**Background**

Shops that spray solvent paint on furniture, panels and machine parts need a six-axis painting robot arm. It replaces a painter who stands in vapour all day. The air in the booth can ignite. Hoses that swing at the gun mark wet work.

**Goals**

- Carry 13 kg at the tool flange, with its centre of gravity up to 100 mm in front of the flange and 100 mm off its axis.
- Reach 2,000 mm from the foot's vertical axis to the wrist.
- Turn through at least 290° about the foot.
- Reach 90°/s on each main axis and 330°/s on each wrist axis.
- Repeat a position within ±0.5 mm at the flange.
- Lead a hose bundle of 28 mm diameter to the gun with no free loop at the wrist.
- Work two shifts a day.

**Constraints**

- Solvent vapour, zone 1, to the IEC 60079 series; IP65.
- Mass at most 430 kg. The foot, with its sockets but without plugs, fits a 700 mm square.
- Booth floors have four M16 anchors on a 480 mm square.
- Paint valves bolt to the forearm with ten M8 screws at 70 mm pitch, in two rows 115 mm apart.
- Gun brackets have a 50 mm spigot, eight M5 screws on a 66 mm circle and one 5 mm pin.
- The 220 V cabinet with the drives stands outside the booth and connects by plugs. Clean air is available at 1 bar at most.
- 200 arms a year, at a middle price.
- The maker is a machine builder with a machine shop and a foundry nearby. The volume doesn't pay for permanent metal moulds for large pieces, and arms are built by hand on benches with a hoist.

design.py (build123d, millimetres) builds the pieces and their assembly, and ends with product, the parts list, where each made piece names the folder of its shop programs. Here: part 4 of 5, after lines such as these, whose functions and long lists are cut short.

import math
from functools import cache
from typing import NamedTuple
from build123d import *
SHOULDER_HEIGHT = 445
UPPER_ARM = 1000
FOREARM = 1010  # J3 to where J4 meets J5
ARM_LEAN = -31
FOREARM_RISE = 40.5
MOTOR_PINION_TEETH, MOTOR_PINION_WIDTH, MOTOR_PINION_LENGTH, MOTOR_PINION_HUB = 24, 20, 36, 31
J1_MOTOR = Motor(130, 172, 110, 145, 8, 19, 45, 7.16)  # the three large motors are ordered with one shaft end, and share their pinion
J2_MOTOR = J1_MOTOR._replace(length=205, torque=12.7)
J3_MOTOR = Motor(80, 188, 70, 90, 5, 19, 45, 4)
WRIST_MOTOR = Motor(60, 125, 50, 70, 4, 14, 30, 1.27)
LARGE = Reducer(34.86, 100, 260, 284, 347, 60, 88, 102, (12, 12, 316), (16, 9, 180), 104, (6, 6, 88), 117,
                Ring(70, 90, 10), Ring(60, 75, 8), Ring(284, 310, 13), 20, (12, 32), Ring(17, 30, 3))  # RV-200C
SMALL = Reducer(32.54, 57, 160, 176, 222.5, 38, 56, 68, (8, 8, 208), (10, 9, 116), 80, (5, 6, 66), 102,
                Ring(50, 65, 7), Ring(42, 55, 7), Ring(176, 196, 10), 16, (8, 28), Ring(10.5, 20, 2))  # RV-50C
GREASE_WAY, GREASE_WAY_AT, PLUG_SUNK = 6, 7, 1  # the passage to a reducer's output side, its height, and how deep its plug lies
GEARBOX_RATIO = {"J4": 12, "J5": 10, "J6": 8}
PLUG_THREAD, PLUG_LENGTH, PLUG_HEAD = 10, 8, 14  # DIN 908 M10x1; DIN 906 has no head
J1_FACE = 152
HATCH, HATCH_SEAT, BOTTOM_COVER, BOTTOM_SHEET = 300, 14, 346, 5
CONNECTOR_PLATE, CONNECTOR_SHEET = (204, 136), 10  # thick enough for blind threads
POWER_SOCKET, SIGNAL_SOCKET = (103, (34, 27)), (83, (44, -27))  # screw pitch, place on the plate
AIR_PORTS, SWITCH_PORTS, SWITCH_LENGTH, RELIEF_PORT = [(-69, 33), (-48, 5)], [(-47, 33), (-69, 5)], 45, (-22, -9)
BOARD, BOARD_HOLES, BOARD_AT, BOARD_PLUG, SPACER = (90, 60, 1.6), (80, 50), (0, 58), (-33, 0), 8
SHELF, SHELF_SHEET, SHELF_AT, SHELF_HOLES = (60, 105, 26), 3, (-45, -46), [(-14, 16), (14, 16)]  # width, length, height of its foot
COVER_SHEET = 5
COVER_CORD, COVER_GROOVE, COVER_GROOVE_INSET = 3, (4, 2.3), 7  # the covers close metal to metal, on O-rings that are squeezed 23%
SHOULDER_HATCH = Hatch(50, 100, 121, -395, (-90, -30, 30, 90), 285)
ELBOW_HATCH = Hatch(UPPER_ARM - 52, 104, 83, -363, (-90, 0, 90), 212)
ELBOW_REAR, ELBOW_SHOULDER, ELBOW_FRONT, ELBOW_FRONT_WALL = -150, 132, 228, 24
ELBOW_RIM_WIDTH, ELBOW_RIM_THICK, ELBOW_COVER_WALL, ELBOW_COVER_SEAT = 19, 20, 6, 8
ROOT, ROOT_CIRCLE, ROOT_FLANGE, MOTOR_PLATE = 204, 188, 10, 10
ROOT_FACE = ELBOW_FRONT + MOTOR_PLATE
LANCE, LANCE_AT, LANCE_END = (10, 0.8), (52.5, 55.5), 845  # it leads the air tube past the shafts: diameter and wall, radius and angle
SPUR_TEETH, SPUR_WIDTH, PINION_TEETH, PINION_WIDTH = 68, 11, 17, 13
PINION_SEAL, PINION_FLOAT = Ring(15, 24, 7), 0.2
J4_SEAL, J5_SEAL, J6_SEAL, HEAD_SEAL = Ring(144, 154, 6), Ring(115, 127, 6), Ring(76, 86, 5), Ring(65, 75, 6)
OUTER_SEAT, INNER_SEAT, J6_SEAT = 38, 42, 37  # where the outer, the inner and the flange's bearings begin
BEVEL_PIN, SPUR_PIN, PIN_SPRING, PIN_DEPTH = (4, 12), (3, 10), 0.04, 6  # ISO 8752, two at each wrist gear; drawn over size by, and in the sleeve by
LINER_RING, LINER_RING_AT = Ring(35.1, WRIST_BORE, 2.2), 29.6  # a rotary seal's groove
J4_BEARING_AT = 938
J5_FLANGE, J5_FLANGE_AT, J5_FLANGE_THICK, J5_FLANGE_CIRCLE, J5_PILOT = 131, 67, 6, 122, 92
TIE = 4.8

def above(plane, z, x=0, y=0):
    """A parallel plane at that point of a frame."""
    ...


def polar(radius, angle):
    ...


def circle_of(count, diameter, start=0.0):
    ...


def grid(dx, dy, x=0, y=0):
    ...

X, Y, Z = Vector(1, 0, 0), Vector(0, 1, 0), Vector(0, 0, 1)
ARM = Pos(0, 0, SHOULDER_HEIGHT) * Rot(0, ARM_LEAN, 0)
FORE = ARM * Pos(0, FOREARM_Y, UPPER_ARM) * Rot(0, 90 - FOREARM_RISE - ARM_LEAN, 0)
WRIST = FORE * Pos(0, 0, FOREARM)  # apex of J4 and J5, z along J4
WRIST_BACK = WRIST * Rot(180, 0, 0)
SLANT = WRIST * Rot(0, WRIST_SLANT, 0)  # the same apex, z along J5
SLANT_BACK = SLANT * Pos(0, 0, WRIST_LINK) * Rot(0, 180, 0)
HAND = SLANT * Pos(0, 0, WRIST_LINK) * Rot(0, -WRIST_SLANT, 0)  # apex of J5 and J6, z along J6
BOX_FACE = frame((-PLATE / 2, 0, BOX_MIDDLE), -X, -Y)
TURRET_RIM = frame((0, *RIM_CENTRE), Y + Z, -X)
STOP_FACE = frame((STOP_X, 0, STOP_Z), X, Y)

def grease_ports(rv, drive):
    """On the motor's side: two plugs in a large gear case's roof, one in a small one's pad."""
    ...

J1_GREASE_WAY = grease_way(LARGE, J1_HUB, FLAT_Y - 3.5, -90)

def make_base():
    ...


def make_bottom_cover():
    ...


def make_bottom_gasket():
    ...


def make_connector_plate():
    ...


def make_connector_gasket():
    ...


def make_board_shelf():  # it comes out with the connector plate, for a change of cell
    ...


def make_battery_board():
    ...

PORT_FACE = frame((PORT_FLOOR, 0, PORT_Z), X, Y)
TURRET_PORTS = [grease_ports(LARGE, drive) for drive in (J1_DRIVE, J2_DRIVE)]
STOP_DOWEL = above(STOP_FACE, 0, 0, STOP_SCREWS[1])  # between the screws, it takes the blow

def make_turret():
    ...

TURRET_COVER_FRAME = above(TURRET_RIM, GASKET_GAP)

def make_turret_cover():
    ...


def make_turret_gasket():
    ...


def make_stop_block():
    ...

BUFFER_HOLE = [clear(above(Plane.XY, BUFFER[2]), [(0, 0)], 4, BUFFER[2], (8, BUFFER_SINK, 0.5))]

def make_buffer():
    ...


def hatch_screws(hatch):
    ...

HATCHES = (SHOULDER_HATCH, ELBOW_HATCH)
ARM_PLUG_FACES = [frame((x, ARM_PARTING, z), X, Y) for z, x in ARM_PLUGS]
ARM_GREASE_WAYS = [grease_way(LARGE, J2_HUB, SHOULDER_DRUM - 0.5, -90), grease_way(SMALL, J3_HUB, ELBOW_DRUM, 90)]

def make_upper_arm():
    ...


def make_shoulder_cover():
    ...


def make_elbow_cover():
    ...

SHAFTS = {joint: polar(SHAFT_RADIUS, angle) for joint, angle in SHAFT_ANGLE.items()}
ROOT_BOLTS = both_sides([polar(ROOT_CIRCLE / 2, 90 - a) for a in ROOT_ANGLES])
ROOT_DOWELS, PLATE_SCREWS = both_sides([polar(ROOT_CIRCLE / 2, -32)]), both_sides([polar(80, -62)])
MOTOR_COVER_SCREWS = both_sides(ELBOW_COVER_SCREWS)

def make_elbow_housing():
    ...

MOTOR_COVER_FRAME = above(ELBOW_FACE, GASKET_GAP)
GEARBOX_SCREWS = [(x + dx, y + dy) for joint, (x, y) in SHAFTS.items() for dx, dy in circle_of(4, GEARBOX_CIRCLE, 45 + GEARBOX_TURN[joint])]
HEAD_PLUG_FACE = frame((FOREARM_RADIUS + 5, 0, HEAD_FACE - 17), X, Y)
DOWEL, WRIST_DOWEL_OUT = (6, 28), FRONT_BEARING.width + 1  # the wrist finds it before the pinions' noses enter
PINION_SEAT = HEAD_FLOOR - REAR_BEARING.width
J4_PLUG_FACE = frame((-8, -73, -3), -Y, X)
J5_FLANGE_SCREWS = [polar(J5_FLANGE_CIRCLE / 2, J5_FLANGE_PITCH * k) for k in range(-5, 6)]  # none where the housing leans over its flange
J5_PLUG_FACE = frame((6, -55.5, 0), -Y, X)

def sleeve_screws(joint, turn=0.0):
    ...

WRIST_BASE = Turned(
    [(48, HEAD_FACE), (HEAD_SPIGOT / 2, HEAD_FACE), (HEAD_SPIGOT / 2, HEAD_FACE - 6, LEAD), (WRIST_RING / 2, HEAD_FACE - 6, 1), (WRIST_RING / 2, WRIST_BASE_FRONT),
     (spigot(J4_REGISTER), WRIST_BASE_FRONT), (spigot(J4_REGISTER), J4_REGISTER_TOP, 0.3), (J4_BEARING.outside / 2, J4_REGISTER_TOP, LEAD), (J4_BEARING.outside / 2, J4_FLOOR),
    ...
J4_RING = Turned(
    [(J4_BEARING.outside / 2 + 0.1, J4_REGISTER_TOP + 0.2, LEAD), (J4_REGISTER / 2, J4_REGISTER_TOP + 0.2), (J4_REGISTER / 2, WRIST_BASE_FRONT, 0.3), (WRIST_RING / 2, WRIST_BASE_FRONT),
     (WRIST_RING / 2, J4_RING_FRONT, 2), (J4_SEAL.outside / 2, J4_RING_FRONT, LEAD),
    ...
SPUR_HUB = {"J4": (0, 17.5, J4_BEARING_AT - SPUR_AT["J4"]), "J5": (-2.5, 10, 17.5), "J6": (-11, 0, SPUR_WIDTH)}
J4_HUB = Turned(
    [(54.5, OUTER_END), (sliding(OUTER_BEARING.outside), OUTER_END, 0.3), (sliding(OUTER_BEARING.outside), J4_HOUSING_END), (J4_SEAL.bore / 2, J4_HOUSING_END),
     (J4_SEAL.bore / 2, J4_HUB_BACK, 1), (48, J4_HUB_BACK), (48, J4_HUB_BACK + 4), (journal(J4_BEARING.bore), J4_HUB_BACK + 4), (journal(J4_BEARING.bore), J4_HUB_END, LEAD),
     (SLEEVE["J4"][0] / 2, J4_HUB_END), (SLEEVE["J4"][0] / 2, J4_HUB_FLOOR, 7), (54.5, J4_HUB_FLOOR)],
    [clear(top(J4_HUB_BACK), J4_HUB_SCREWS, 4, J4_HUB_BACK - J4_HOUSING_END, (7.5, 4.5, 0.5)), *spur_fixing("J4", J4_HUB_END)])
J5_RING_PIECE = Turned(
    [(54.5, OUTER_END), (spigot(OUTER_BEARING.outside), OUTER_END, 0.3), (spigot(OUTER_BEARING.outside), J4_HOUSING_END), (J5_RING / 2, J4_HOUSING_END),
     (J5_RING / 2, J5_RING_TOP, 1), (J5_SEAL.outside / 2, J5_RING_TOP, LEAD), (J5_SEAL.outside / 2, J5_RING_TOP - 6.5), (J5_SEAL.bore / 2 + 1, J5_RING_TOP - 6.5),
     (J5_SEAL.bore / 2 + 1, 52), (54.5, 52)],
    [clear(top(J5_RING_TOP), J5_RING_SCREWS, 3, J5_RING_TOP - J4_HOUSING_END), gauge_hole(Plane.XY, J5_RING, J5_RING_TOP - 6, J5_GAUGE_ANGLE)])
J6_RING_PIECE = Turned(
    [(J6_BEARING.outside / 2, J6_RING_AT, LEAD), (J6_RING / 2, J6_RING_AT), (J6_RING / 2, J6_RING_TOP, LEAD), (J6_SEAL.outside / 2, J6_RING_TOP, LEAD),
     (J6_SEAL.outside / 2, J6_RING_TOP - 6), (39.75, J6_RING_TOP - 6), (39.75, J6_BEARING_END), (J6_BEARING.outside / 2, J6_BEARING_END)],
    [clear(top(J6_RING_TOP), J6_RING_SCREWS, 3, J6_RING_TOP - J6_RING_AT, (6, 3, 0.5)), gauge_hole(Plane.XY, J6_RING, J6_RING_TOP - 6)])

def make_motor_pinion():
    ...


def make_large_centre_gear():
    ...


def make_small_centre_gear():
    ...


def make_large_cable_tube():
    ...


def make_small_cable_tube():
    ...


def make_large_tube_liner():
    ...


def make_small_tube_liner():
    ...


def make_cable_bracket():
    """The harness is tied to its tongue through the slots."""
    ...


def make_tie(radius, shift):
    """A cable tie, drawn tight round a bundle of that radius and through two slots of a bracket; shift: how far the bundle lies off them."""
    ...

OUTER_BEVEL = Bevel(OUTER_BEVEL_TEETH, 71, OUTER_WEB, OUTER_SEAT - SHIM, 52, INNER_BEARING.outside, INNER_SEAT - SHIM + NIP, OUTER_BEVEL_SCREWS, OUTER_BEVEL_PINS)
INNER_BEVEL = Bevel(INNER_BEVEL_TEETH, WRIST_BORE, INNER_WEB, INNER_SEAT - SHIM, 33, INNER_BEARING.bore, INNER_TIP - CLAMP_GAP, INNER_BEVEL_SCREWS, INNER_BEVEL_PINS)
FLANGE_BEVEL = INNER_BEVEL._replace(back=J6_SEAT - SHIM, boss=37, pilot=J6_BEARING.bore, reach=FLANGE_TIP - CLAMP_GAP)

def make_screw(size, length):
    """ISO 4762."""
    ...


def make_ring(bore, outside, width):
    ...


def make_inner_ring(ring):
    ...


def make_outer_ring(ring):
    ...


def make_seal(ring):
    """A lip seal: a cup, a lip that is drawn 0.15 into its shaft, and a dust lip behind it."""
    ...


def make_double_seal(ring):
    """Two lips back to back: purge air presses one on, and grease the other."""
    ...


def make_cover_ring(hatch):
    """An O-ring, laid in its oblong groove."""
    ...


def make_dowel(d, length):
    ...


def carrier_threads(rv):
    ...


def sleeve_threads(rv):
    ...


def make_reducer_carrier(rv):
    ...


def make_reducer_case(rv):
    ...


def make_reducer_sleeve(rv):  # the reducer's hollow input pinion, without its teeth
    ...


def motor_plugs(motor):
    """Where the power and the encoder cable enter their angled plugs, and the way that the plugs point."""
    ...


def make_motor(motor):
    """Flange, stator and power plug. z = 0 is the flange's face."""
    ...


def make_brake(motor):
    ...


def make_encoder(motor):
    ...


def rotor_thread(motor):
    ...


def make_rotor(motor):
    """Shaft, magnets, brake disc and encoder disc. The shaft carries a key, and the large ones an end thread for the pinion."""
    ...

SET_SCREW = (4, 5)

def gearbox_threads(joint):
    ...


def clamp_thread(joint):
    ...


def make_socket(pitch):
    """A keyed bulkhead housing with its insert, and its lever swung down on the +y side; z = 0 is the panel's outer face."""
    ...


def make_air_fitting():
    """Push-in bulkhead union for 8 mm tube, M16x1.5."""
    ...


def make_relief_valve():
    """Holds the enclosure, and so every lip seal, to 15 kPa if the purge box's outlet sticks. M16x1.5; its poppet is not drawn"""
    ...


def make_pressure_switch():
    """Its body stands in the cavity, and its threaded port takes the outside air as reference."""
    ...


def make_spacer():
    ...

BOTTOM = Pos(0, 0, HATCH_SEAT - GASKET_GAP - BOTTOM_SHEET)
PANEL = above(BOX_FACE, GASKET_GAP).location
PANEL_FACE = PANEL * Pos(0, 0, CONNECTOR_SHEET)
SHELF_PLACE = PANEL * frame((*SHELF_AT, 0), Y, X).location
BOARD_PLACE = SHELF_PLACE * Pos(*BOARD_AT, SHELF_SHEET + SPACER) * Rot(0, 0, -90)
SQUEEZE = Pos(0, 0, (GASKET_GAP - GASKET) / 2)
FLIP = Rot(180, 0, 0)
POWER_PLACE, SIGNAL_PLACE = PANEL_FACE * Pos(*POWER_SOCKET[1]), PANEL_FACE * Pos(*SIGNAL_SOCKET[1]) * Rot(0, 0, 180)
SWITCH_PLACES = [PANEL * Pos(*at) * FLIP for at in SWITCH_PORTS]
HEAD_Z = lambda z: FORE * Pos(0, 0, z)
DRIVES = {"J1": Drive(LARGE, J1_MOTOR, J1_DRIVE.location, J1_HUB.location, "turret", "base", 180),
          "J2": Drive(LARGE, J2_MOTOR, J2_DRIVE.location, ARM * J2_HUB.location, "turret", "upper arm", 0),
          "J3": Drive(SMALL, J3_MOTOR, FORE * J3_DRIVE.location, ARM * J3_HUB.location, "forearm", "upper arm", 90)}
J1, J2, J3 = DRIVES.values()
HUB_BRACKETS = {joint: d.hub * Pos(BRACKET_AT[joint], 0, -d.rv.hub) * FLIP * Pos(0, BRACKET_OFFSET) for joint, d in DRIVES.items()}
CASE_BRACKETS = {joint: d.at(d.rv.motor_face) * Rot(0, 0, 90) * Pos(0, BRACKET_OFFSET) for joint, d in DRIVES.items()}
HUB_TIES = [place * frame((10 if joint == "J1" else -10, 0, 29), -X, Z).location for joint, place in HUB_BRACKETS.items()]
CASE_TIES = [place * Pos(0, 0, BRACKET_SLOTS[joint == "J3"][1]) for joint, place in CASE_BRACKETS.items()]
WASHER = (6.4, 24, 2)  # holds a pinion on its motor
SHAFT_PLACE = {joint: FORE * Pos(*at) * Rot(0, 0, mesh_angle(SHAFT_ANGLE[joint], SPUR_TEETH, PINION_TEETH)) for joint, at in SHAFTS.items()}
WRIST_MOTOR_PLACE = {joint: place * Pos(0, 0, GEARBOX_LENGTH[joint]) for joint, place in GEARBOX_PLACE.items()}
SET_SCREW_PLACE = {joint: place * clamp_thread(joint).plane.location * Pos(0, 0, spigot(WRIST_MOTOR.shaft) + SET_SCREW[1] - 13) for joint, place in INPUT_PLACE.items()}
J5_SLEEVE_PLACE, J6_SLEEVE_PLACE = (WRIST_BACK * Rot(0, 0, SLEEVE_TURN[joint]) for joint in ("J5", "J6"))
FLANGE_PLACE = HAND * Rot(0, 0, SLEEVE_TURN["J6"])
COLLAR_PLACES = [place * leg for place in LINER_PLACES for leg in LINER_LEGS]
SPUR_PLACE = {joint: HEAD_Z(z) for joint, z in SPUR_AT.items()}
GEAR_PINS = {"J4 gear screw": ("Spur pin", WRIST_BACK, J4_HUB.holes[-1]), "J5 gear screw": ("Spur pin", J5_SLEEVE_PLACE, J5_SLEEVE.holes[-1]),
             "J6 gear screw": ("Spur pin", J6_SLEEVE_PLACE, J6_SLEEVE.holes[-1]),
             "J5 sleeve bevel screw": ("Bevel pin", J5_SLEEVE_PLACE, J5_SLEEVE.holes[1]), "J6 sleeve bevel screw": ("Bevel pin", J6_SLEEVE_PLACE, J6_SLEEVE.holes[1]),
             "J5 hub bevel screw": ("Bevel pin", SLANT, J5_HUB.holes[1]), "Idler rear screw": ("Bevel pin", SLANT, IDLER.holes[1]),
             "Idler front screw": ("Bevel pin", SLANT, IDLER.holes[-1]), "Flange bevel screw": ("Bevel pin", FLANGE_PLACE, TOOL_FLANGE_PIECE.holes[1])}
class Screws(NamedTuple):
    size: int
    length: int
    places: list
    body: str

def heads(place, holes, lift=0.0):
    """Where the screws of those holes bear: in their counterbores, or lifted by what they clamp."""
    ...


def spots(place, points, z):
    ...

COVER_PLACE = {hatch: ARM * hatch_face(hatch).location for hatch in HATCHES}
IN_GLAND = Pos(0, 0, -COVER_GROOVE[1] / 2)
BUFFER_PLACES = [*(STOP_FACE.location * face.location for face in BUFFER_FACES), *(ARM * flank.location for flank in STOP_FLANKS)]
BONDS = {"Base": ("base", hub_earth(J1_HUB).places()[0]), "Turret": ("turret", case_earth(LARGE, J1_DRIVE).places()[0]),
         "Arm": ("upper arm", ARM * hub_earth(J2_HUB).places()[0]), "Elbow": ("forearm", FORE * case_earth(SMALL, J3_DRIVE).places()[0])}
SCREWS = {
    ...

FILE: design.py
    "Buffer screw": Screws(4, 10, [heads(place, BUFFER_HOLE[0])[0] for place in BUFFER_PLACES[:2]], "turret"),
    "Arm buffer screw": Screws(4, 10, [heads(place, BUFFER_HOLE[0])[0] for place in BUFFER_PLACES[2:]], "upper arm"),
    "Shoulder cover screw": Screws(6, 16, spots(COVER_PLACE[SHOULDER_HATCH], hatch_screws(SHOULDER_HATCH), COVER_SHEET), "upper arm"),
    "Elbow cover screw": Screws(6, 16, spots(COVER_PLACE[ELBOW_HATCH], hatch_screws(ELBOW_HATCH), COVER_SHEET), "upper arm"),
    "Motor cover screw": Screws(6, 20, spots(FORE * MOTOR_COVER_FRAME.location, MOTOR_COVER_SCREWS, ELBOW_COVER_SEAT), "forearm"),
    "Motor plate screw": Screws(5, 14, spots(FORE, PLATE_SCREWS, ROOT_FACE - 5.5), "forearm"),
    "Gearbox screw": Screws(5, 12, spots(FORE, GEARBOX_SCREWS, ROOT_FACE - 5.5), "forearm"),
    "Wrist motor screw": Screws(4, 16, [spot for place in WRIST_MOTOR_PLACE.values() for spot in spots(place, circle_of(4, WRIST_MOTOR.circle, 45), 8)], "forearm"),
    "Root bolt": Screws(8, 35, spots(FORE, ROOT_BOLTS, ROOT_FACE + ROOT_FLANGE), "forearm"),
    "J4 ring screw": Screws(4, 40, heads(FORE, J4_RING.holes[0]), "forearm"),
    "J4 hub screw": Screws(4, 14, heads(WRIST_BACK, J4_HUB.holes[0]), "J4 housing"),
    "Wrist base screw": Screws(4, 16, heads(FORE, WRIST_BASE.holes[1]), "forearm"),
    **{f"{joint} gear screw": Screws(3, length, spots(SPUR_PLACE[joint] * FLIP, sleeve_screws(joint), -SPUR_HUB[joint][1]), body)
       for joint, length, body in (("J4", 10, "J4 housing"), ("J5", 10, "J5 sleeve"), ("J6", 14, "J6 sleeve"))},
    "J5 sleeve bevel screw": Screws(3, 12, heads(J5_SLEEVE_PLACE, OUTER_BEVEL.blank().holes[0]), "J5 sleeve"),
    "J6 sleeve bevel screw": Screws(3, 18, heads(J6_SLEEVE_PLACE, INNER_BEVEL.blank().holes[0]), "J6 sleeve"),
    "J5 hub bevel screw": Screws(3, 12, heads(SLANT, OUTER_BEVEL.blank().holes[0]), "J5 housing"),
    "Idler rear screw": Screws(3, 18, heads(SLANT, INNER_BEVEL.blank().holes[0]), "idler"),
    "Idler front screw": Screws(3, 18, heads(SLANT_BACK, INNER_BEVEL.blank().holes[0]), "idler"),
    "Flange bevel screw": Screws(3, 14, heads(FLANGE_PLACE, FLANGE_BEVEL.blank().holes[0]), "flange"),
    "J5 ring screw": Screws(3, 18, heads(SLANT, J5_RING_PIECE.holes[0]), "J4 housing"),
    "J5 flange screw": Screws(3, 10, spots(SLANT, J5_FLANGE_SCREWS, J5_FLANGE_AT + J5_FLANGE_THICK), "J5 housing"),
    "J6 ring screw": Screws(3, 16, heads(HAND, J6_RING_PIECE.holes[0]), "J5 housing"),
}
TAPER_PLUGS = {"base": J1_GREASE_WAY[0].places(-PLUG_SUNK), "turret": [*(place for ports in TURRET_PORTS for place in ports.places()), PORT_FACE.location],
               "upper arm": [ARM * way[0].places(-PLUG_SUNK)[0] for way in ARM_GREASE_WAYS]}
PLUGS = {"upper arm": [ARM * face.location for face in ARM_PLUG_FACES],
         "forearm": [heads(J3.housing, grease_ports(SMALL, Plane.XY))[0], FORE * HEAD_PLUG_FACE.location],
         "J4 housing": [WRIST * J4_PLUG_FACE.location], "J5 housing": [HAND * J5_PLUG_FACE.location]}


def screws(name):
    return [place * make_screw(SCREWS[name].size, SCREWS[name].length) for place in SCREWS[name].places]


def copies(piece, places):
    return [place * piece for place in places]


# ================================================================ harness
# Rails, all from the cabinet through the base's two sockets, in single flexing cores that are sleeved by motor:
#   motor phases and earth, 3 x 220 V from six servo drives: J1 and J2 9 and 12 A (30 A peak) on 4 x 1.5 mm2, J3 5 A and J4 to J6 2.8 A on 4 x 1 mm2;
#     the cabinet's breaker and each drive's current limit and thermal model guard them;
#   brakes, 24 V, 1 A each from the drives' fused brake outputs: two more cores in each motor's power cable;
#   encoders, 5 V, 0.15 A each, with their RS-485 pair: one encoder cable from the signal socket to each motor;
#   encoder memory, 3.6 V, 0.3 mA from the battery board's 100 mA fuse: one feed to each encoder cable, joined at the signal socket;
#   pressure switches, 24 V, 10 mA through the purge box's barrier. They and the stop buttons open the drives' contactor, and the brakes close;
#   bonding, 4 mm2 from the power socket's earth to a screw of its own in each large link, so that no bearing carries it.
# The power socket's 40 A contacts take J1's and J2's eight cores; its 16 A contacts take the other sixteen, and the brakes' twelve. The bond goes to its frame.
# The wrist is packed with conductive grease, and the gun's own earth lead comes with its hoses.
# The harness has 200 mm of slack in the base, for drawing out the connector plate, and lies loose between its ties; it is drawn straight
BUNDLE, BUNDLE_Z = 12.5, 94
ELBOW_AT = ARM * Pos(0, 0, UPPER_ARM)
TRUNK = [("base", Vector(-150, 0, BUNDLE_Z)), ("base", Vector(0, 0, BUNDLE_Z)), ("base", Vector(0, 0, J1_FACE)), ("turret", J1.at(LARGE.motor_face).position),
         ("turret", Vector(0, 0, SHOULDER_HEIGHT)), ("turret", J2.at(LARGE.motor_face).position), ("upper arm", J2.at(-LARGE.hub).position),
         ("upper arm", Vector(0, -338, SHOULDER_HEIGHT)), ("upper arm", (ELBOW_AT * Pos(0, -310)).position), ("upper arm", J3.at(-SMALL.hub).position),
         ("forearm", J3.at(SMALL.motor_face).position)]


def point(place, *xyz):
    return (place * Pos(*xyz)).position


def heading(place, way=Z):
    return [round(v, 6) + 0.0 for v in point(place, *way) - place.position]


def beside(path, shift):
    """A path that keeps its place in the bundle; shift is its offset at the last point."""
    found = [(path[-1][0], path[-1][1] + shift)]
    for (_, before), (body, here), (_, after) in reversed(list(zip(path, path[1:], path[2:]))):
        into, out = (here - before).normalized(), (after - here).normalized()
        mitre = (into + out).normalized()
        corner = shift - out * (shift.dot(mitre) / out.dot(mitre))
        found.append((body, here + corner))
        shift = corner - into * corner.dot(into)
    return [(path[0][0], path[0][1] + shift), *reversed(found)]


def cable(d, finish, corners):
    """Straight runs between the corners, and bends of a little over three diameters."""
    row = lambda body, at, way: [body, [round(v, 2) for v in at], [round(v, 4) for v in way.normalized()]]
    through = [row(*corners[0], corners[1][1] - corners[0][1])]
    for (_, before), (body, here), (_, after) in zip(corners, corners[1:], corners[2:]):
        into, out = (here - before).normalized(), (after - here).normalized()
        reach = max(3.2 * d * math.tan(math.radians(into.get_angle(out) / 2)), 8)
        through += [row(body, here, into)] if into.get_angle(out) < 0.5 else [row(body, here - into * reach, into), row(body, here + out * reach, out)]
    return {"d": d, "finish": finish, "through": [*through, row(*corners[-1], corners[-1][1] - corners[-2][1])]}


def from_panel(x, y, depth=20, run=30):
    return [("base", point(PANEL_FACE, x, y, -depth)), ("base", point(PANEL_FACE, x, y, -depth - run))]


def from_socket(socket, pin, run=30):
    x, y = socket[1]
    return from_panel(x + 11 * (pin % 6 - 2.5), y + (6 if pin < 6 else -6), run=run)


def to_plug(body, place, motor, which, run):
    ends, way = motor_plugs(motor)
    return [(body, point(place, *(ends[which] + way * run))), (body, point(place, *ends[which]))]


def up_the_arm(angle):
    x, z = polar(BUNDLE, angle)
    return beside(TRUNK, Vector(heading(FORE, Vector(x, 0, z))))


def motor_cables():
    kinds = ((POWER_SOCKET, "orange rubber"), (SIGNAL_SOCKET, "green rubber"))
    for which, (socket, finish) in enumerate(kinds):
        d = (8, 6)[which]
        rise = lambda angle: [*beside(TRUNK[:4], Vector(*polar(21.5, angle))), ("turret", Vector(*polar(21.5, angle), 350 + 12 * which))]
        plug = to_plug("turret", J1.motor_place, J1_MOTOR, which, (37, 95)[which])
        yield cable(d, finish, [*from_socket(socket, 0), *rise((14, 36)[which]), ("turret", Vector(96 + 4 * which, -40, plug[0][1].Z)), *plug])
        plug = to_plug("turret", J2.motor_place, J2_MOTOR, which, (55, 135)[which])
        yield cable(d, finish, [*from_socket(socket, 1), *rise((-30, -8)[which]), ("turret", Vector(62 + 16 * which, -72, 410)),
                                ("turret", Vector(62 + 16 * which, plug[0][1].Y, plug[0][1].Z - 30)), *plug])
        d = (7, 6)[which]
        trunk = up_the_arm((-110, -70)[which])
        yield cable(d, finish, [*from_socket(socket, 2), *trunk, ("forearm", trunk[-1][1] + Y * 14), *to_plug("forearm", J3.motor_place, J3_MOTOR, which, (18, 80)[which])])
        for pin, (joint, angles) in enumerate({"J4": (50, 130), "J5": (-30, 10), "J6": (170, 210)}.items(), 3):
            trunk = up_the_arm(angles[which])
            plug = to_plug("forearm", WRIST_MOTOR_PLACE[joint], WRIST_MOTOR, which, (80, 28)[which])
            yield cable(d, finish, [*from_socket(socket, pin), *trunk, ("forearm", trunk[-1][1] + Y * (52 if joint == "J4" else 62)), *plug])


def base_cables():
    air = up_the_arm(90)
    to_the_head = [("forearm", point(FORE, *at)) for at in ((16, 24, 150), (*polar(*LANCE_AT), ELBOW_FRONT - 23), (*polar(*LANCE_AT), LANCE_END + 5))]
    yield cable(8, "blue plastic", [*from_panel(*AIR_PORTS[0], 18, 55), *air, ("forearm", air[-1][1] + Y * 67), *to_the_head])  # purge air: it returns through the cavities to the second union
    for pin, at in enumerate(SWITCH_PORTS, 6):
        yield cable(4, "grey rubber", [*from_socket(SIGNAL_SOCKET, pin, 55), *reversed(from_panel(*at, CONNECTOR_SHEET + SWITCH_LENGTH, 20))])
    plug = point(BOARD_PLACE, *BOARD_PLUG, BOARD[2])
    start = from_socket(SIGNAL_SOCKET, 8, 20)
    yield cable(5, "grey rubber", [*start, ("base", Vector(plug.X - 30, start[1][1].Y, plug.Z + 30)), ("base", plug + Z * 30), ("base", plug)])


def bonding_wires():
    lug = lambda link, lift: [(BONDS[link][0], point(BONDS[link][1], 0, 0, z)) for z in (5, lift)]
    over_j1, at_j2, at_j3 = J1.at(LARGE.motor_face + 35).position, J2.at(-LARGE.hub - 30).position, J3.at(SMALL.motor_face + 30).position
    ways = [[*from_socket(POWER_SOCKET, 6), *reversed(lug("Base", 30))],
            [*lug("Base", 30), ("base", J1.at(-LARGE.hub - 30).position), *TRUNK[2:4], ("turret", over_j1), *reversed(lug("Turret", 35))],
            [*lug("Turret", 60), *TRUNK[4:7], ("upper arm", at_j2), *reversed(lug("Arm", 30))],
            [*lug("Arm", 45), ("upper arm", (ARM * Pos(0, -334, 100)).position), *TRUNK[8:], ("forearm", at_j3), *reversed(lug("Elbow", 30))]]
    return [cable(4, "yellow rubber", way) for way in ways]


# ================================================================ parts list, bodies and order of assembly
RED, BLACK, BLACKENED, GEAR_STEEL = "#ee1c1c paint", "#2e2e2e paint", "blackened steel", "case-hardening steel 16MnCr5"
# The foundry delivers A356 solution treated and aged (T6) and the iron stress relieved, both impregnated and leak tested
MADE = {
    **{name: ("ductile iron", finish) for name, finish in (("Base", BLACK), ("Turret", RED))},
    **{name: ("aluminium A356", RED) for name in ("Turret cover", "Upper arm", "Elbow housing", "Motor cover", "Forearm", "J4 housing", "J5 housing")},
    **{name: ("aluminium 6061-T6", RED) for name in ("Motor plate", "Wrist base")},
    **{name: ("aluminium 5052-H32", BLACK) for name in ("Shoulder cover", "Elbow cover")},
    **{name: ("mild steel S235", "zinc steel") for name in ("Cable bracket", "Board shelf")},
    **{name: ("mild steel S235", BLACK) for name in ("Bottom cover", "Connector plate")},
    **{name + " gasket": ("rubber NBR", "black rubber") for name in ("Bottom", "Connector", "Turret", "Motor")},
    **{name: ("steel C45", BLACKENED) for name in ("Stop block", "J4 ring", "J5 ring", "J6 ring", "J4 hub", "J5 hub", "Tool flange", "J5 sleeve", "J6 sleeve", "Idler sleeve",
                                                     "Large cable tube", "Small cable tube", "Drive shaft")},
    **{name: (GEAR_STEEL, "steel") for name in ("Motor pinion", "Large centre gear", "Small centre gear", "J4 pinion", "J5 pinion", "J6 pinion", "J4 gear", "J5 gear", "J6 gear",
                                                "Outer bevel gear", "Inner bevel gear", "Flange bevel gear")},
    **{name + " shim": ("stainless steel 304", "steel") for name in ("J4 bearing", "Outer bearing", "J6 bearing", "Small", "Outer bevel", "Inner bevel")},
    **{size + " tube liner": ("PA12", "black plastic") for size in ("Large", "Small")}, "Wrist liner": ("PA12", BLACK),
    "Liner collar": ("phosphor bronze", "bronze"), "Lance": ("aluminium 6063-T6", "aluminium"), "Buffer": ("rubber NBR", "#b86a14 rubber"), "Battery board": ("FR4", "green plastic"),
}


def threads(*patterns):
    return [{"male": False, "d": h.tap, "pitch": h.pitch, "from": list(p.position), "to": list(point(p, 0, 0, -h.thread))} for h in patterns for p in h.places()]


def male(d, pitch, length):
    return {"male": True, "d": d, "pitch": pitch, "from": [0, 0, 0], "to": [0, 0, -length]}


def unit(name, parts):
    """The parts of one bought unit: grams, finish and tapped holes of each."""
    return {part: {"bought": name, "material": "steel", "grams": grams, "finish": finish, **({"threads": threads(*holes)} if holes else {})}
            for part, (grams, finish, *holes) in parts.items()}


def motor_unit(prefix, motor, name, kilograms):
    grams = lambda share: round(1000 * kilograms * share)
    end = [] if motor is WRIST_MOTOR else [rotor_thread(motor)]
    return unit(f"AC servo motor 220 V {name}, {motor.frame} frame, with 24 V brake and absolute encoder",
                {f"{prefix} motor": (grams(0.55), "black paint"), f"{prefix} brake": (grams(0.17), "dark grey paint"),
                 f"{prefix} encoder": (grams(0.04), "black plastic"), f"{prefix} rotor": (grams(0.24), "steel", *end)})


def reducer_unit(size, rv, name, grams):
    return unit(f"hollow cycloidal reducer {name}, ratio {rv.ratio}", {f"{size} reducer case": (grams[0], "steel"), f"{size} reducer carrier": (grams[1], "steel", carrier_threads(rv)),
                                                                       f"{size} reducer sleeve": (grams[2], "steel", sleeve_threads(rv))})


BEARINGS = {"Large gear bearing": "ball bearing 6814 70x90x10", "Small gear bearing": "ball bearing 6810 50x65x7", "Rear bearing": "BEARING 6902", "Front bearing": "BEARING 6000",
            "J5 sleeve bearing": "ball bearing 6814 70x90x10", "J6 sleeve bearing": "ball bearing 6811 55x72x9", "Idler bearing": "ball bearing 6812 60x78x10",
            "J4 bearing": "crossed roller bearing RA9008 90x106x8", "Outer bearing": "crossed roller bearing RA10008 100x116x8",
            "Inner bearing": "crossed roller bearing RA6008 60x76x8", "J6 bearing": "crossed roller bearing RA7008 70x86x8"}
SEALS = {"Large main seal": LARGE.main_seal, "Small main seal": SMALL.main_seal, "J4 seal": J4_SEAL, "J5 seal": J5_SEAL, "J6 seal": J6_SEAL, "Head seal": HEAD_SEAL}
DOUBLE_SEALS = {"Large tube seal": LARGE.tube_seal, "Small tube seal": SMALL.tube_seal, "Pinion seal": PINION_SEAL}  # between purge air and grease
BOUGHT = {
    **reducer_unit("Large", LARGE, "RV-200C", (22500, 31000, 2100)), **reducer_unit("Small", SMALL, "RV-50C", (5900, 8200, 500)),
    **motor_unit("J1", J1_MOTOR, "1.5 kW 7.16 Nm at 2000 rpm, 3000 at most", 8.4), **motor_unit("J2", J2_MOTOR, "2 kW 12.7 Nm at 1500 rpm, 3000 at most", 11.2),
    **motor_unit("J3", J3_MOTOR, "1 kW 4 Nm at 2500 rpm, 3000 at most", 4.6), **motor_unit("Wrist", WRIST_MOTOR, "400 W 1.27 Nm at 3000 rpm", 1.7),
    **{part: entry for joint, ratio in GEARBOX_RATIO.items() for part, entry in unit(f"planetary gearbox PLE60, ratio {ratio}", {
        f"{joint} gearbox": (820 if ratio > 10 else 620, "aluminium", *gearbox_threads(joint)), f"{joint} gearbox output": (300, "steel"), f"{joint} gearbox input": (80, "steel", clamp_thread(joint))}).items()},
    **{f"{name} {ring}": {"bought": bought, "material": "bearing steel 100Cr6", "finish": "steel"} for name, bought in BEARINGS.items() for ring in ("inner", "outer")},
    **{name: {"bought": "rotary shaft seal FKM {}x{}x{}, ".format(*ring) + lips, "material": "rubber FKM", "finish": "black rubber"}
       for seals, lips in ((SEALS, "with dust lip"), (DOUBLE_SEALS, "two opposed lips")) for name, ring in seals.items()},
    **{name: {"bought": f"ISO4762 M{s.size}x{s.length}", "finish": "zinc steel"} for name, s in SCREWS.items()},
    "Plug": {"bought": "screw plug DIN 908 M10x1", "material": "steel", "finish": "zinc steel", "threads": [male(PLUG_THREAD, 1, PLUG_LENGTH)]},
    "Taper plug": {"bought": "taper screw plug DIN 906 M10x1", "material": "steel", "finish": "zinc steel", "threads": [male(PLUG_THREAD, 1, PLUG_LENGTH)]},
    **{name: {"bought": "ISO2338 {}x{}".format(*size)} for name, size in (("Dowel", DOWEL), ("Large hub dowel", LARGE.dowel), ("Small hub dowel", SMALL.dowel), ("Stop dowel", LARGE.dowel))},
    **{name: {"bought": "spring pin ISO 8752 {}x{}".format(*size), "material": "spring steel", "finish": BLACKENED} for name, size in (("Bevel pin", BEVEL_PIN), ("Spur pin", SPUR_PIN))},
    **{f"{size} hub washer": {"bought": f"ISO7089 M{rv.output_bolts[0]}", "finish": "zinc steel"} for size, rv in (("Large", LARGE), ("Small", SMALL))},
    **{f"{name} cover ring": {"bought": f"O-ring FKM {hatch.o_ring} x {COVER_CORD}", "material": "rubber FKM", "finish": "black rubber"} for name, hatch in zip(("Shoulder", "Elbow"), HATCHES)},
    "Set screw": {"bought": "ISO4026 M{}x{}".format(*SET_SCREW)}, "Key": {"bought": "parallel key DIN 6885 A 5x5x18", "material": "steel", "finish": "steel"},
    **{f"{size} {place} tie": {"bought": f"cable tie {TIE} x 300", "material": "PA6", "finish": "black plastic"} for size in ("Wide", "Narrow") for place in ("hub", "case")},
    "Pinion washer": {"bought": "large washer 6.4x24x2", "material": "steel", "finish": "zinc steel"},
    "Power socket": {"bought": "modular rectangular connector 16B, single lever, keyed, 8 x 40 A and 40 x 16 A and earth, 500 V", "material": "aluminium", "finish": "grey paint", "grams": 320},
    "Signal socket": {"bought": "rectangular connector 10B, single lever, keyed, 42 x 10 A, 250 V", "material": "aluminium", "finish": "grey paint", "grams": 240},
    "Air fitting": {"bought": "push-in bulkhead union for 8 mm tube, M16x1.5", "material": "brass", "finish": "nickel", "threads": [male(16, 1.5, 18)]},
    "Pressure switch": {"bought": "electronic pressure switch 24 V, 0 to 10 kPa over its M10x1 reference port, proof 200 kPa", "material": "stainless steel 304", "finish": "steel", "grams": 70,
                        "threads": [male(PLUG_THREAD, 1, CONNECTOR_SHEET)]},

    "Relief valve": {"bought": "relief valve 15 kPa with spark arrestor, M16x1.5", "material": "stainless steel 304", "finish": "steel", "grams": 50, "threads": [male(16, 1.5, CONNECTOR_SHEET)]},
    "Liner ring": {"bought": "rotary piston seal, PTFE on FKM, groove {}x{}x{}".format(*LINER_RING), "material": "rubber FKM", "finish": "black rubber"},
    "Spacer": {"bought": "hexagon spacer M3x8, male and female", "material": "brass", "finish": "brass",
               "threads": [male(3, 0.5, SHELF_SHEET), {"male": False, "d": 3, "pitch": 0.5, "from": [0, 0, SPACER], "to": [0, 0, 1.5]}]},
}


def every(name, count=None):
    return [f"{name}-{k + 1}" for k in range(count or len(SCREWS[name].places))]


def of(joint, what):
    """The copy of a piece that the three main joints share."""
    number = int(joint[1])
    return f"Small {what}-1" if joint == "J3" else f"Large {what}-{number}"


def set_of(joint, what, count):
    """The same, where each joint has several."""
    return every(f"Small {what}", count) if joint == "J3" else every(f"Large {what}", int(joint[1]) * count)[-count:]


def gear_pins(name):
    """The two spring pins that stand between a gear's screws."""
    kind = GEAR_PINS[name][0]
    number = [other for other, (pin, *_) in GEAR_PINS.items() if pin == kind].index(name) + 1
    return every(kind, 2 * number)[-2:]


def liner(n):
    return [f"Wrist liner-{n}", *every("Liner collar", 2 * n)[-2:], *every("Liner ring", 2 * n)[-2:]]


def tie(joint, place):
    return f"Wide {place} tie-1" if joint == "J1" else f"Narrow {place} tie-{int(joint[1]) - 1}"


def motor_copies(joint):
    prefix, number = (joint, 1) if joint in DRIVES else ("Wrist", int(joint[1]) - 3)
    return [f"{prefix} {part}-{number}" for part in ("motor", "brake", "encoder", "rotor")]


def rings(name, number=1):
    return [f"{name} inner-{number}", f"{name} outer-{number}"]


def plugs(body):
    """A body's plugs, each with its place."""
    kinds = {"Plug": PLUGS, "Taper plug": TAPER_PLUGS}
    listed = lambda table: [(name, place) for name, places in table.items() for place in places]
    return {f"{kind}-{k}": place for kind, table in kinds.items() for k, (name, place) in enumerate(listed(table), 1) if name == body}


def bodies():
    found = {
        "base": ["Base-1"],
        "turret": ["Turret-1", "Turret cover-1", "Turret gasket-1", "Stop block-1", "Stop dowel-1", *every("Buffer", 2)],
        "upper arm": ["Upper arm-1", "Shoulder cover-1", "Shoulder cover ring-1", "Elbow cover-1", "Elbow cover ring-1", *every("Buffer", 6)[2:]],
        "forearm": ["Forearm-1", "Elbow housing-1", "Motor cover-1", "Motor gasket-1", "Motor plate-1", "Lance-1", *every("Dowel", 3), "Head seal-1", *every("Pinion seal", 3),
                    "Wrist base-1", "J4 ring-1", "J4 seal-1", "J4 bearing outer-1", "J4 bearing shim-1", *every("Rear bearing outer", 3), *every("Front bearing outer", 3)],
        "J4 housing": ["J4 housing-1", "J4 hub-1", "J4 gear-1", "J4 bearing inner-1", "J5 sleeve bearing outer-1", *every("Outer bearing outer", 2), *every("Outer bearing shim", 2),
                       "J5 ring-1", "J5 seal-1", *liner(1)],
        "J5 housing": ["J5 housing-1", "J5 hub-1", "Outer bevel gear-2", "Outer bevel shim-2", "Outer bearing inner-2", "Inner bearing outer-2", "Small shim-2", "Idler bearing outer-1",
                       "J6 ring-1", "J6 seal-1", "J6 bearing outer-1", "J6 bearing shim-1", *liner(2)],
        "flange": ["Tool flange-1", "Flange bevel gear-1", "Small shim-3", "J6 bearing inner-1"],
        "J5 sleeve": ["J5 sleeve-1", "J5 gear-1", "Outer bevel gear-1", "Outer bevel shim-1", "Outer bearing inner-1", "Inner bearing outer-1", "Small shim-1",
                      "J5 sleeve bearing inner-1", "J6 sleeve bearing outer-1"],
        "J6 sleeve": ["J6 sleeve-1", "J6 gear-1", "Inner bevel gear-1", "Inner bevel shim-1", "Inner bearing inner-1", "J6 sleeve bearing inner-1"],
        "idler": ["Idler sleeve-1", *every("Inner bevel gear", 3)[1:], *every("Inner bevel shim", 3)[1:], "Inner bearing inner-2", "Idler bearing inner-1"]}
    for n, (joint, d) in enumerate(DRIVES.items(), 1):
        *stator, rotor = motor_copies(joint)
        found[d.case_body] += [*stator, *(of(joint, what) for what in ("reducer case", "gear bearing outer", "tube seal")), f"Cable bracket-{n + 3}", tie(joint, "case")]
        found[d.hub_body] += [*(of(joint, what) for what in ("reducer carrier", "main seal", "cable tube", "tube liner")), f"Cable bracket-{n}", tie(joint, "hub"),
                              *set_of(joint, "hub washer", len(d.hub_washers)), *set_of(joint, "hub dowel", 2)]
        found[f"{joint} centre gear"] = [of(joint, what) for what in ("centre gear", "reducer sleeve", "gear bearing inner")]
        found[f"{joint} rotor"] = [rotor, f"Motor pinion-{n}", f"Pinion washer-{n}"]
    for n, joint in enumerate(SHAFTS, 1):
        *stator, rotor = motor_copies(joint)
        found["forearm"] += [*stator, f"{joint} gearbox-1"]
        found[f"{joint} shaft"] = [f"Drive shaft-{n}", f"{joint} pinion-1", f"Key-{n}", f"{joint} gearbox output-1", f"Rear bearing inner-{n}", f"Front bearing inner-{n}"]
        found[f"{joint} rotor"] = [rotor, f"{joint} gearbox input-1", f"Set screw-{n}"]
    for name, s in SCREWS.items():
        found[s.body] += every(name) + (gear_pins(name) if name in GEAR_PINS else [])
    for body in found:
        found[body] += plugs(body)
    return found


def joins():
    pressed = [("Head seal-1", "Forearm-1"), ("J4 seal-1", "J4 ring-1"), ("J5 seal-1", "J5 ring-1"), ("J6 seal-1", "J6 ring-1"),
               ("Dowel-1", "Elbow housing-1"), ("Dowel-2", "Elbow housing-1"), ("Dowel-3", "Forearm-1"), ("Stop dowel-1", "Turret-1")]
    # The crossed roller bearings are tight on their journals; their outer rings slide into H7 seats, and the next piece clamps them on their shims.
    pressed += [("J4 bearing inner-1", "J4 hub-1"), ("J6 bearing inner-1", "Tool flange-1"), ("Outer bearing inner-1", "J5 sleeve-1"), ("Outer bearing inner-2", "J5 hub-1"),
                ("Inner bearing inner-1", "J6 sleeve-1"), ("Inner bearing inner-2", "Idler sleeve-1")]
    # Each ball bearing is pressed by one ring, in the open; the other slides into place.
    pressed += [("J5 sleeve bearing outer-1", "J4 gear-1"), ("J6 sleeve bearing outer-1", "J5 gear-1"), ("Idler bearing inner-1", "Idler sleeve-1")]
    pinned = ("J4 hub-1", "J5 sleeve-1", "J6 sleeve-1", "J5 sleeve-1", "J6 sleeve-1", "J5 hub-1", "Idler sleeve-1", "Idler sleeve-1", "Tool flange-1")
    pressed += [(pin, sleeve) for name, sleeve in zip(GEAR_PINS, pinned) for pin in gear_pins(name)]
    glued = [("Lance-1", "Motor plate-1"), ("Idler bearing outer-1", "J5 hub-1"), *((collar, liner(n)[0]) for n in (1, 2) for collar in liner(n)[1:3])]
    for joint, housing, hub in (("J1", "Turret-1", "Base-1"), ("J2", "Turret-1", "Upper arm-1"), ("J3", "Elbow housing-1", "Upper arm-1")):
        pressed += [(of(joint, "main seal"), hub), (of(joint, "tube seal"), housing), (of(joint, "gear bearing inner"), of(joint, "centre gear")),
                    *((dowel, of(joint, "reducer carrier")) for dowel in set_of(joint, "hub dowel", 2))]
        glued += [(of(joint, "tube liner"), of(joint, "cable tube")), (of(joint, "gear bearing outer"), housing)]
    for n, joint in enumerate(SHAFTS, 1):
        pressed += [*((f"{piece}-{n}", f"{joint} pinion-1") for piece in ("Key", "Drive shaft", "Rear bearing inner")),
                    (f"Front bearing outer-{n}", "Wrist base-1"), (f"Pinion seal-{n}", "Forearm-1")]
    tied = [[tie(joint, place), f"Cable bracket-{n + more}", "tie"] for n, joint in enumerate(DRIVES, 1) for place, more in (("hub", 0), ("case", 3))]
    return [*([*pair, "press"] for pair in pressed), *([*pair, "glue"] for pair in glued), *tied]


def hinge(name, on, moves, place, way=Z, swing=None):
    return {"name": name, "type": "hinge", "on": on, "moves": moves, "at": list(place.position), "axis": heading(place, way), **({"range": swing} if swing else {})}


def joints():
    elbow = FOREARM_RISE + ARM_LEAN
    found = [hinge("J1", "base", "turret", J1.housing, Z, [-162.5, 162.5]), hinge("J2", "turret", "upper arm", J2.housing, Z, [-124 - ARM_LEAN, 124 - ARM_LEAN]),
             hinge("J3", "upper arm", "forearm", J3.housing, -Z, [-57 - elbow, 237 - elbow]), hinge("J4", "forearm", "J4 housing", HEAD_Z(J4_BEARING_AT), Z, [-180, 180]),
             hinge("J5", "J4 housing", "J5 housing", SLANT * Pos(0, 0, OUTER_SEAT), Z, [-180, 180]), hinge("J6", "J5 housing", "flange", HAND * Pos(0, 0, J6_SEAT), Z, [-360, 360]),
             hinge("J5 sleeve", "J4 housing", "J5 sleeve", HEAD_Z(FOREARM - OUTER_SEAT)), hinge("J6 sleeve", "J5 sleeve", "J6 sleeve", HEAD_Z(FOREARM - INNER_SEAT)),
             hinge("idler", "J5 housing", "idler", SLANT * Pos(0, 0, INNER_SEAT))]
    for joint, d in DRIVES.items():
        found += [hinge(f"{joint} centre gear", d.case_body, f"{joint} centre gear", d.bearing), hinge(f"{joint} rotor", d.case_body, f"{joint} rotor", d.rotor)]
    for joint, place in SHAFT_PLACE.items():
        found += [hinge(f"{joint} shaft", "forearm", f"{joint} shaft", place * Pos(0, 0, PINION_SEAT)), hinge(f"{joint} rotor", "forearm", f"{joint} rotor", place * Pos(0, 0, 100))]
    return found


def couples():
    mesh = lambda follows, drive, ratio, *between, **more: {"follows": follows, "drive": drive, "ratio": ratio, "between": list(between), **more}
    found = [mesh("J5 sleeve", "J5", 1, "Outer bevel gear-1", "Outer bevel gear-2"), mesh("idler", "J6", 1, "Inner bevel gear-3", "Flange bevel gear-1"),
             mesh("J6 sleeve", "idler", 1, "Inner bevel gear-1", "Inner bevel gear-2")]
    for n, (joint, d) in enumerate(DRIVES.items(), 1):
        found += [mesh(f"{joint} centre gear", joint, d.rv.ratio * (1 if joint == "J1" else -1), of(joint, "reducer sleeve"), of(joint, "reducer carrier"), unit=True),
                  mesh(f"{joint} rotor", f"{joint} centre gear", -d.rv.teeth / MOTOR_PINION_TEETH, f"Motor pinion-{n}", of(joint, "centre gear"))]
    # Each spur gear turns with all that carries it, so a shaft's turn is the sum of its couples, which are listed one by one
    nested = ["J4", "J5 sleeve", "J6 sleeve"]
    for n, joint in enumerate(SHAFTS, 1):
        found += [mesh(f"{joint} shaft", drive, -SPUR_TEETH / PINION_TEETH, f"{joint} pinion-1", f"{joint} gear-1") for drive in nested[:n]]
        found.append(mesh(f"{joint} rotor", f"{joint} shaft", GEARBOX_RATIO[joint], f"{joint} gearbox input-1", f"{joint} gearbox output-1", unit=True))
    return found


def drives():
    """Rated torque is the motor's through its gearing. The drives limit the peak to what the reducers bear: 2.5 times that, and twice at the wrist."""
    wrist = lambda joint: WRIST_MOTOR.torque * GEARBOX_RATIO[joint] * SPUR_TEETH / PINION_TEETH
    rows = [("J1", J1_MOTOR.torque * LARGE.total * 0.85, 101.4), ("J2", J2_MOTOR.torque * LARGE.total * 0.85, 105.6), ("J3", J3_MOTOR.torque * SMALL.total * 0.85, 130.49),
            ("J4", wrist("J4") * 0.89, 368.4), ("J5", wrist("J5") * 0.85, 415.38), ("J6", wrist("J6") * 0.8, 545.45)]
    coupled = {"J5": {"with": "J4"}, "J6": {"with": "J5"}}  # J6's motor turns with J4 as well
    return [{"joint": joint, "by": [motor_copies(joint)[0], motor_copies(joint)[-1]], "rated": math.floor(torque), "peak": math.floor((2.5 if joint in DRIVES else 2) * torque),
             "speed": speed, "brake": True, **coupled.get(joint, {})} for joint, torque, speed in rows]


def put(names, place=None, way=Z, travel=60):
    step = {"put": [names] if isinstance(names, str) else list(names)}
    return {**step, "from": heading(place, way), "travel": travel} if place else step


def fasten(name, part=slice(None)):
    s = SCREWS[name]
    return put(every(name)[part], s.places[part][0], Z, s.length + 4)


def from_the_side(name, ring):
    """Screws round a ring that something leans over: each comes in from outside, and then goes down."""
    s = SCREWS[name]
    outward = lambda place: (place.position - point(ring, 0, 0, (ring.inverse() * place).position.Z)) * 0.6
    return [{"put": [copy], "path": [heading(place, Z * (s.length + 1)), list(outward(place))]} for copy, place in zip(every(name), s.places)]


def built(name, steps, place, way, travel):
    """A group that is built on the bench, and put in."""
    return [{"group": name, "steps": steps}, put("@" + name, place, way, travel)]


def screw_in_plugs(body):
    return [put(name, place, Z, 14) for name, place in plugs(body).items()]


def fit_reducer(joint):
    d, n = DRIVES[joint], int(joint[1])
    bench = [put(of(joint, f"reducer {part}") for part in ("case", "carrier", "sleeve")), put(of(joint, "centre gear"), d.housing, Z, 20), fasten(f"{joint} gear screw"),
             put((of(joint, f"gear bearing {ring}") for ring in ("inner", "outer")), d.housing, Z, 20), put(set_of(joint, "hub dowel", 2), d.hub, -Z, 40)]
    return [put(of(joint, "tube seal"), d.housing, -Z, 120), *built(f"{joint} reducer", bench, d.housing, -Z, 120), fasten(f"{joint} case bolt"),
            put(f"Cable bracket-{n + 3}", d.housing, Z, 20), fasten(f"{joint} case bracket screw")]


def fit_motor(joint):
    d, n = DRIVES[joint], int(joint[1])
    bench = [put(motor_copies(joint)), put(f"Motor pinion-{n}", d.housing, -Z, 45), put(f"Pinion washer-{n}", d.housing, -Z, 10), fasten(f"{joint} pinion screw")]
    return [*built(f"{joint} motor", bench, d.housing, Z, 400), fasten(f"{joint} motor screw")]


def bolt_hub(joint):
    d = DRIVES[joint]
    tube = [put(of(joint, "cable tube")), put(of(joint, "tube liner"), d.hub, -Z, 200)]
    return [put(set_of(joint, "hub washer", len(d.hub_washers)), d.hub, -Z, 20), fasten(f"{joint} hub bolt"),
            *built(f"{joint} tube", tube, d.hub, -Z, 300), fasten(f"{joint} tube screw"), put(f"Cable bracket-{joint[1]}", d.hub, -Z, 20), fasten(f"{joint} hub bracket screw")]


def close(name, place, seal="gasket"):
    return [put(f"{name} {seal}-1", place, Z, 250), put(f"{name} cover-1", place, Z, 250), fasten(f"{name} cover screw")]


def fit_buffers(name, first):
    return [step for k in range(len(SCREWS[name].places)) for step in (put(f"Buffer-{first + k + 1}", BUFFER_PLACES[first + k], Z, 20), fasten(name, slice(k, k + 1)))]


def fit_liner(n, axis):
    ends = [put(f"{piece}-{k + 1}", COLLAR_PLACES[k], Z, 8) for k in (2 * n - 2, 2 * n - 1) for piece in ("Liner collar", "Liner ring")]
    return built(f"liner {n}", [put(f"Wrist liner-{n}"), *ends], axis, Z, 30)


def fit_gear(name, *pieces):
    """A wrist gear after its shims, then its screws; the pins are driven once the mesh is right."""
    place = SCREWS[name].places[0]
    return [*(put(piece, place, Z, 70 if "bevel" not in pieces[-1] else 20) for piece in pieces), fasten(name), put(gear_pins(name), place, Z, 20)]


def wrist_order():
    """The four ring screws that the J4 housing leans over are set into the ring beforehand."""
    rear = lambda names, travel=60: put(names, WRIST, -Z, travel)
    sleeves = [put("J5 sleeve-1"), put(rings("Outer bearing", 1), WRIST, Z, 20), put("Outer bearing shim-1", WRIST, Z, 20),
               *built("J6 sleeve", [put("J6 sleeve-1"), put(rings("Inner bearing", 1), WRIST, Z, 20)], WRIST, Z, 90),
               *fit_gear("J5 sleeve bevel screw", "Small shim-1", "Outer bevel shim-1", "Outer bevel gear-1"),
               *fit_gear("J6 sleeve bevel screw", "Inner bevel shim-1", "Inner bevel gear-1"), *fit_liner(1, WRIST)]
    hub = [put("J5 hub-1"), *built("J5 ring", [put("J5 ring-1"), put("J5 seal-1", SLANT, Z, 15)], SLANT, -Z, 35), put(rings("Outer bearing", 2), SLANT, -Z, 20),
           put("Outer bearing shim-2", SLANT, -Z, 20), *built("idler", [put("Idler sleeve-1"), put(rings("Inner bearing", 2), SLANT, -Z, 20)], SLANT, -Z, 50),
           put(rings("Idler bearing"), SLANT, Z, 20), *fit_gear("J5 hub bevel screw", "Small shim-2", "Outer bevel shim-2", "Outer bevel gear-2"),
           *fit_gear("Idler rear screw", "Inner bevel shim-2", "Inner bevel gear-2"), *fit_gear("Idler front screw", "Inner bevel shim-3", "Inner bevel gear-3")]
    flange = [put("Tool flange-1"), *built("J6 ring", [put("J6 ring-1"), put("J6 seal-1", HAND, Z, 15)], HAND, -Z, 30), put(rings("J6 bearing"), HAND, -Z, 20),
              put("J6 bearing shim-1", HAND, -Z, 20), *fit_gear("Flange bevel screw", "Small shim-3", "Flange bevel gear-1")]
    return [put("J4 housing-1"), *built("sleeves", sleeves, WRIST, -Z, 90), rear("J4 hub-1", 80), fasten("J4 hub screw"),
            *built("J5 hub", hub, SLANT, Z, 50), fasten("J5 ring screw"), *fit_liner(2, SLANT), put("J5 housing-1", SLANT, Z, 90), *from_the_side("J5 flange screw", SLANT),
            *built("flange", flange, HAND, Z, 40), fasten("J6 ring screw"),
            *built("J4 ring", [put("J4 ring-1"), put("J4 seal-1", WRIST, Z, 15), fasten("J4 ring screw", slice(4))], WRIST, -Z, 80), rear(rings("J4 bearing")), rear("J4 bearing shim-1"),
            *built("wrist base", [put("Wrist base-1"), *(rear(rings("Front bearing", n), 20) for n in (1, 2, 3))], WRIST, -Z, 60), fasten("Wrist base screw"),
            *fit_gear("J4 gear screw", "J4 gear-1"), rear(rings("J5 sleeve bearing")), *fit_gear("J5 gear screw", "J5 gear-1"), rear(rings("J6 sleeve bearing")),
            *fit_gear("J6 gear screw", "J6 gear-1"), *screw_in_plugs("J4 housing"), *screw_in_plugs("J5 housing")]


def forearm_order():
    """The motors go in last. Until then the pinions turn freely to find their gears, and J4 is turned half a turn by hand to tighten the four ring screws that it leans over."""
    elbow_plug, head_plug = screw_in_plugs("forearm")
    gearboxes, shafts, motors = [], [], []
    for n, joint in enumerate(SHAFTS, 1):
        gearboxes.append(put((f"{joint} gearbox{part}-1" for part in ("", " output", " input")), FORE, -Z, 450))
        pinion = [put(f"{joint} pinion-1"), put(rings("Rear bearing", n), FORE, -Z, 50), put(f"Pinion seal-{n}", FORE, -Z, 40), put(f"Key-{n}", SHAFT_PLACE[joint], X, 10),
                  put(f"Drive shaft-{n}", FORE, -Z, 40)]
        shafts += built(f"{joint} shaft", pinion, FORE, Z, 720)
        motors += [put(motor_copies(joint), FORE, -Z, 350), fasten("Wrist motor screw", slice(4 * n - 4, 4 * n)), put(f"Set screw-{n}", SET_SCREW_PLACE[joint], Z, 12)]
    return [put("Elbow housing-1"), *fit_reducer("J3"), fasten("Elbow bonding screw"), elbow_plug, put(every("Dowel", 2), FORE, Z, 20),
            put("Motor plate-1", FORE, Z, 30), fasten("Motor plate screw"), *gearboxes, fasten("Gearbox screw"), put("Lance-1", FORE, Z, 20),
            *built("forearm", [put("Forearm-1"), put("Head seal-1", FORE), put("Dowel-3", FORE, Z, 25), head_plug], FORE, Z, 650), fasten("Root bolt"), *shafts,
            *built("wrist", wrist_order(), FORE, Z, 70), fasten("J4 ring screw", slice(4, None)), *motors, *fit_motor("J3")]


def order():
    stop = STOP_FACE.location
    turret = [put("Turret-1"), *fit_reducer("J1"), *fit_reducer("J2"), fasten("Turret bonding screw"), *screw_in_plugs("turret"), *fit_motor("J1"), *fit_motor("J2"),
              put("Stop dowel-1", stop), put("Stop block-1", stop), fasten("Stop block screw"), *fit_buffers("Buffer screw", 0)]
    arm = [put("Upper arm-1"), put(of("J2", "main seal"), J2.hub), put(of("J3", "main seal"), J3.hub), *screw_in_plugs("upper arm"), *fit_buffers("Arm buffer screw", 2)]
    panel = [put("Connector plate-1"), put("Board shelf-1", PANEL, -Z, 20), fasten("Shelf screw"), put(every("Spacer", 4), SHELF_PLACE, Z, 10),
             put("Battery board-1", SHELF_PLACE, Z, 20), fasten("Board screw"), put(every("Pressure switch", 2), PANEL, -Z, 20), put([*every("Air fitting", 2), "Relief valve-1"], PANEL, Z, 25),
             put(["Power socket-1", "Signal socket-1"], PANEL, Z, 30), fasten("Socket screw")]
    # The base stands on a trestle, open below, until its bottom cover is on.
    return [put("Base-1"), *screw_in_plugs("base"), put(of("J1", "main seal"), J1.hub, Z, 90), *built("turret", turret, J1.hub, Z, 100), *bolt_hub("J1"),
            fasten("Base bonding screw"), fasten("Earth screw"), *built("upper arm", arm, J2.hub, -Z, 80), *bolt_hub("J2"), fasten("Arm bonding screw"),
            *built("elbow", forearm_order(), J3.hub, Z, 60), *bolt_hub("J3"),
            put("Connector gasket-1", PANEL), *built("connector plate", panel, PANEL, Z, 130), fasten("Connector plate screw"),
            *({"put": [tie(joint, place)], "in_place": "tied"} for joint in DRIVES for place in ("hub", "case")),
            put("Bottom gasket-1", BOTTOM, -Z), put("Bottom cover-1", BOTTOM, -Z), fasten("Bottom cover screw"),
            *close("Turret", TURRET_COVER_FRAME.location), *close("Motor", FORE * MOTOR_COVER_FRAME.location),
            *close("Shoulder", COVER_PLACE[SHOULDER_HATCH], "cover ring"), *close("Elbow", COVER_PLACE[ELBOW_HATCH], "cover ring")]


def stroke(seconds, *angles):
    return {"move": {f"J{k}": angle for k, angle in enumerate(angles, 1)}, "seconds": seconds}


if __name__ == "__main__":
    assembly = Compound(children=[
        make_base(),  # Base-1
        BOTTOM * make_bottom_cover(),  # Bottom cover-1
        BOTTOM * Pos(0, 0, BOTTOM_SHEET) * SQUEEZE * make_bottom_gasket(),  # Bottom gasket-1
        SHELF_PLACE * make_board_shelf(),  # Board shelf-1
        *copies(make_spacer(), spots(BOARD_PLACE, grid(*BOARD_HOLES), -SPACER)),  # Spacer
        BOARD_PLACE * make_battery_board(),  # Battery board-1
        *copies(make_pressure_switch(), SWITCH_PLACES),  # Pressure switch
        PANEL * make_connector_plate(),  # Connector plate-1
        BOX_FACE.location * SQUEEZE * make_connector_gasket(),  # Connector gasket-1
        POWER_PLACE * make_socket(POWER_SOCKET[0]),  # Power socket-1
        SIGNAL_PLACE * make_socket(SIGNAL_SOCKET[0]),  # Signal socket-1
        *copies(make_air_fitting(), spots(PANEL_FACE, AIR_PORTS, 0)),  # Air fitting
        PANEL_FACE * Pos(*RELIEF_PORT) * make_relief_valve(),  # Relief valve-1
        make_turret(),  # Turret-1
        TURRET_COVER_FRAME.location * make_turret_cover(),  # Turret cover-1
        TURRET_RIM.location * SQUEEZE * make_turret_gasket(),  # Turret gasket-1
        STOP_FACE.location * make_stop_block(),  # Stop block-1
        above(STOP_DOWEL, -LARGE.dowel[1] / 2).location * make_dowel(*LARGE.dowel),  # Stop dowel-1
        *copies(make_buffer(), BUFFER_PLACES),  # Buffer
        ARM * make_upper_arm(),  # Upper arm-1
        COVER_PLACE[SHOULDER_HATCH] * make_shoulder_cover(),  # Shoulder cover-1
        COVER_PLACE[SHOULDER_HATCH] * IN_GLAND * make_cover_ring(SHOULDER_HATCH),  # Shoulder cover ring-1
        COVER_PLACE[ELBOW_HATCH] * make_elbow_cover(),  # Elbow cover-1
        COVER_PLACE[ELBOW_HATCH] * IN_GLAND * make_cover_ring(ELBOW_HATCH),  # Elbow cover ring-1
        *copies(make_reducer_case(LARGE), [J1.housing, J2.housing]),  # Large reducer case
        *copies(make_reducer_carrier(LARGE), [J1.hub, J2.hub]),  # Large reducer carrier
        *copies(make_reducer_sleeve(LARGE), [J1.housing, J2.housing]),  # Large reducer sleeve
        *copies(make_large_centre_gear(), [J1.gear, J2.gear]),  # Large centre gear
        *copies(make_inner_ring(LARGE.bearing), [J1.bearing, J2.bearing]),  # Large gear bearing inner
        *copies(make_outer_ring(LARGE.bearing), [J1.bearing, J2.bearing]),  # Large gear bearing outer
        *copies(make_large_cable_tube(), [J1.hub, J2.hub]),  # Large cable tube
        *copies(make_large_tube_liner(), [J1.hub, J2.hub]),  # Large tube liner
        *copies(make_ring(*LARGE.washer), J1.hub_washers + J2.hub_washers),  # Large hub washer
        *copies(make_dowel(*LARGE.dowel), J1.dowels + J2.dowels),  # Large hub dowel
        *copies(make_double_seal(LARGE.tube_seal), [J1.tube_seal, J2.tube_seal]),  # Large tube seal
        *copies(make_seal(LARGE.main_seal), [J1.main_seal, J2.main_seal]),  # Large main seal
        J3.housing * make_reducer_case(SMALL),  # Small reducer case-1
        J3.hub * make_reducer_carrier(SMALL),  # Small reducer carrier-1
        J3.housing * make_reducer_sleeve(SMALL),  # Small reducer sleeve-1
        J3.gear * make_small_centre_gear(),  # Small centre gear-1
        J3.bearing * make_inner_ring(SMALL.bearing),  # Small gear bearing inner-1
        J3.bearing * make_outer_ring(SMALL.bearing),  # Small gear bearing outer-1
        J3.hub * make_small_cable_tube(),  # Small cable tube-1
        J3.hub * make_small_tube_liner(),  # Small tube liner-1
        *copies(make_ring(*SMALL.washer), J3.hub_washers),  # Small hub washer
        *copies(make_dowel(*SMALL.dowel), J3.dowels),  # Small hub dowel
        J3.tube_seal * make_double_seal(SMALL.tube_seal),  # Small tube seal-1
        J3.main_seal * make_seal(SMALL.main_seal),  # Small main seal-1
        J1.motor_place * make_motor(J1_MOTOR),  # J1 motor-1
        J1.motor_place * make_brake(J1_MOTOR),  # J1 brake-1
        J1.motor_place * make_encoder(J1_MOTOR),  # J1 encoder-1
        J1.rotor * make_rotor(J1_MOTOR),  # J1 rotor-1
        J2.motor_place * make_motor(J2_MOTOR),  # J2 motor-1
        J2.motor_place * make_brake(J2_MOTOR),  # J2 brake-1
        J2.motor_place * make_encoder(J2_MOTOR),  # J2 encoder-1
        J2.rotor * make_rotor(J2_MOTOR),  # J2 rotor-1
        J3.motor_place * make_motor(J3_MOTOR),  # J3 motor-1
        J3.motor_place * make_brake(J3_MOTOR),  # J3 brake-1
        J3.motor_place * make_encoder(J3_MOTOR),  # J3 encoder-1
        J3.rotor * make_rotor(J3_MOTOR),  # J3 rotor-1
        *copies(make_motor_pinion(), [d.pinion for d in DRIVES.values()]),  # Motor pinion
        *copies(make_ring(*WASHER), [d.washer for d in DRIVES.values()]),  # Pinion washer
        *copies(make_cable_bracket(), [*HUB_BRACKETS.values(), *CASE_BRACKETS.values()]),  # Cable bracket
        HUB_TIES[0] * make_tie(28, 9),  # Wide hub tie-1
        *copies(make_tie(22, 14.5), HUB_TIES[1:]),  # Narrow hub tie
        CASE_TIES[0] * make_tie(30, 0),  # Wide case tie-1
        *copies(make_tie(19.5, 0), CASE_TIES[1:]),  # Narrow case tie
        FORE * make_elbow_housing(),  # Elbow housing-1
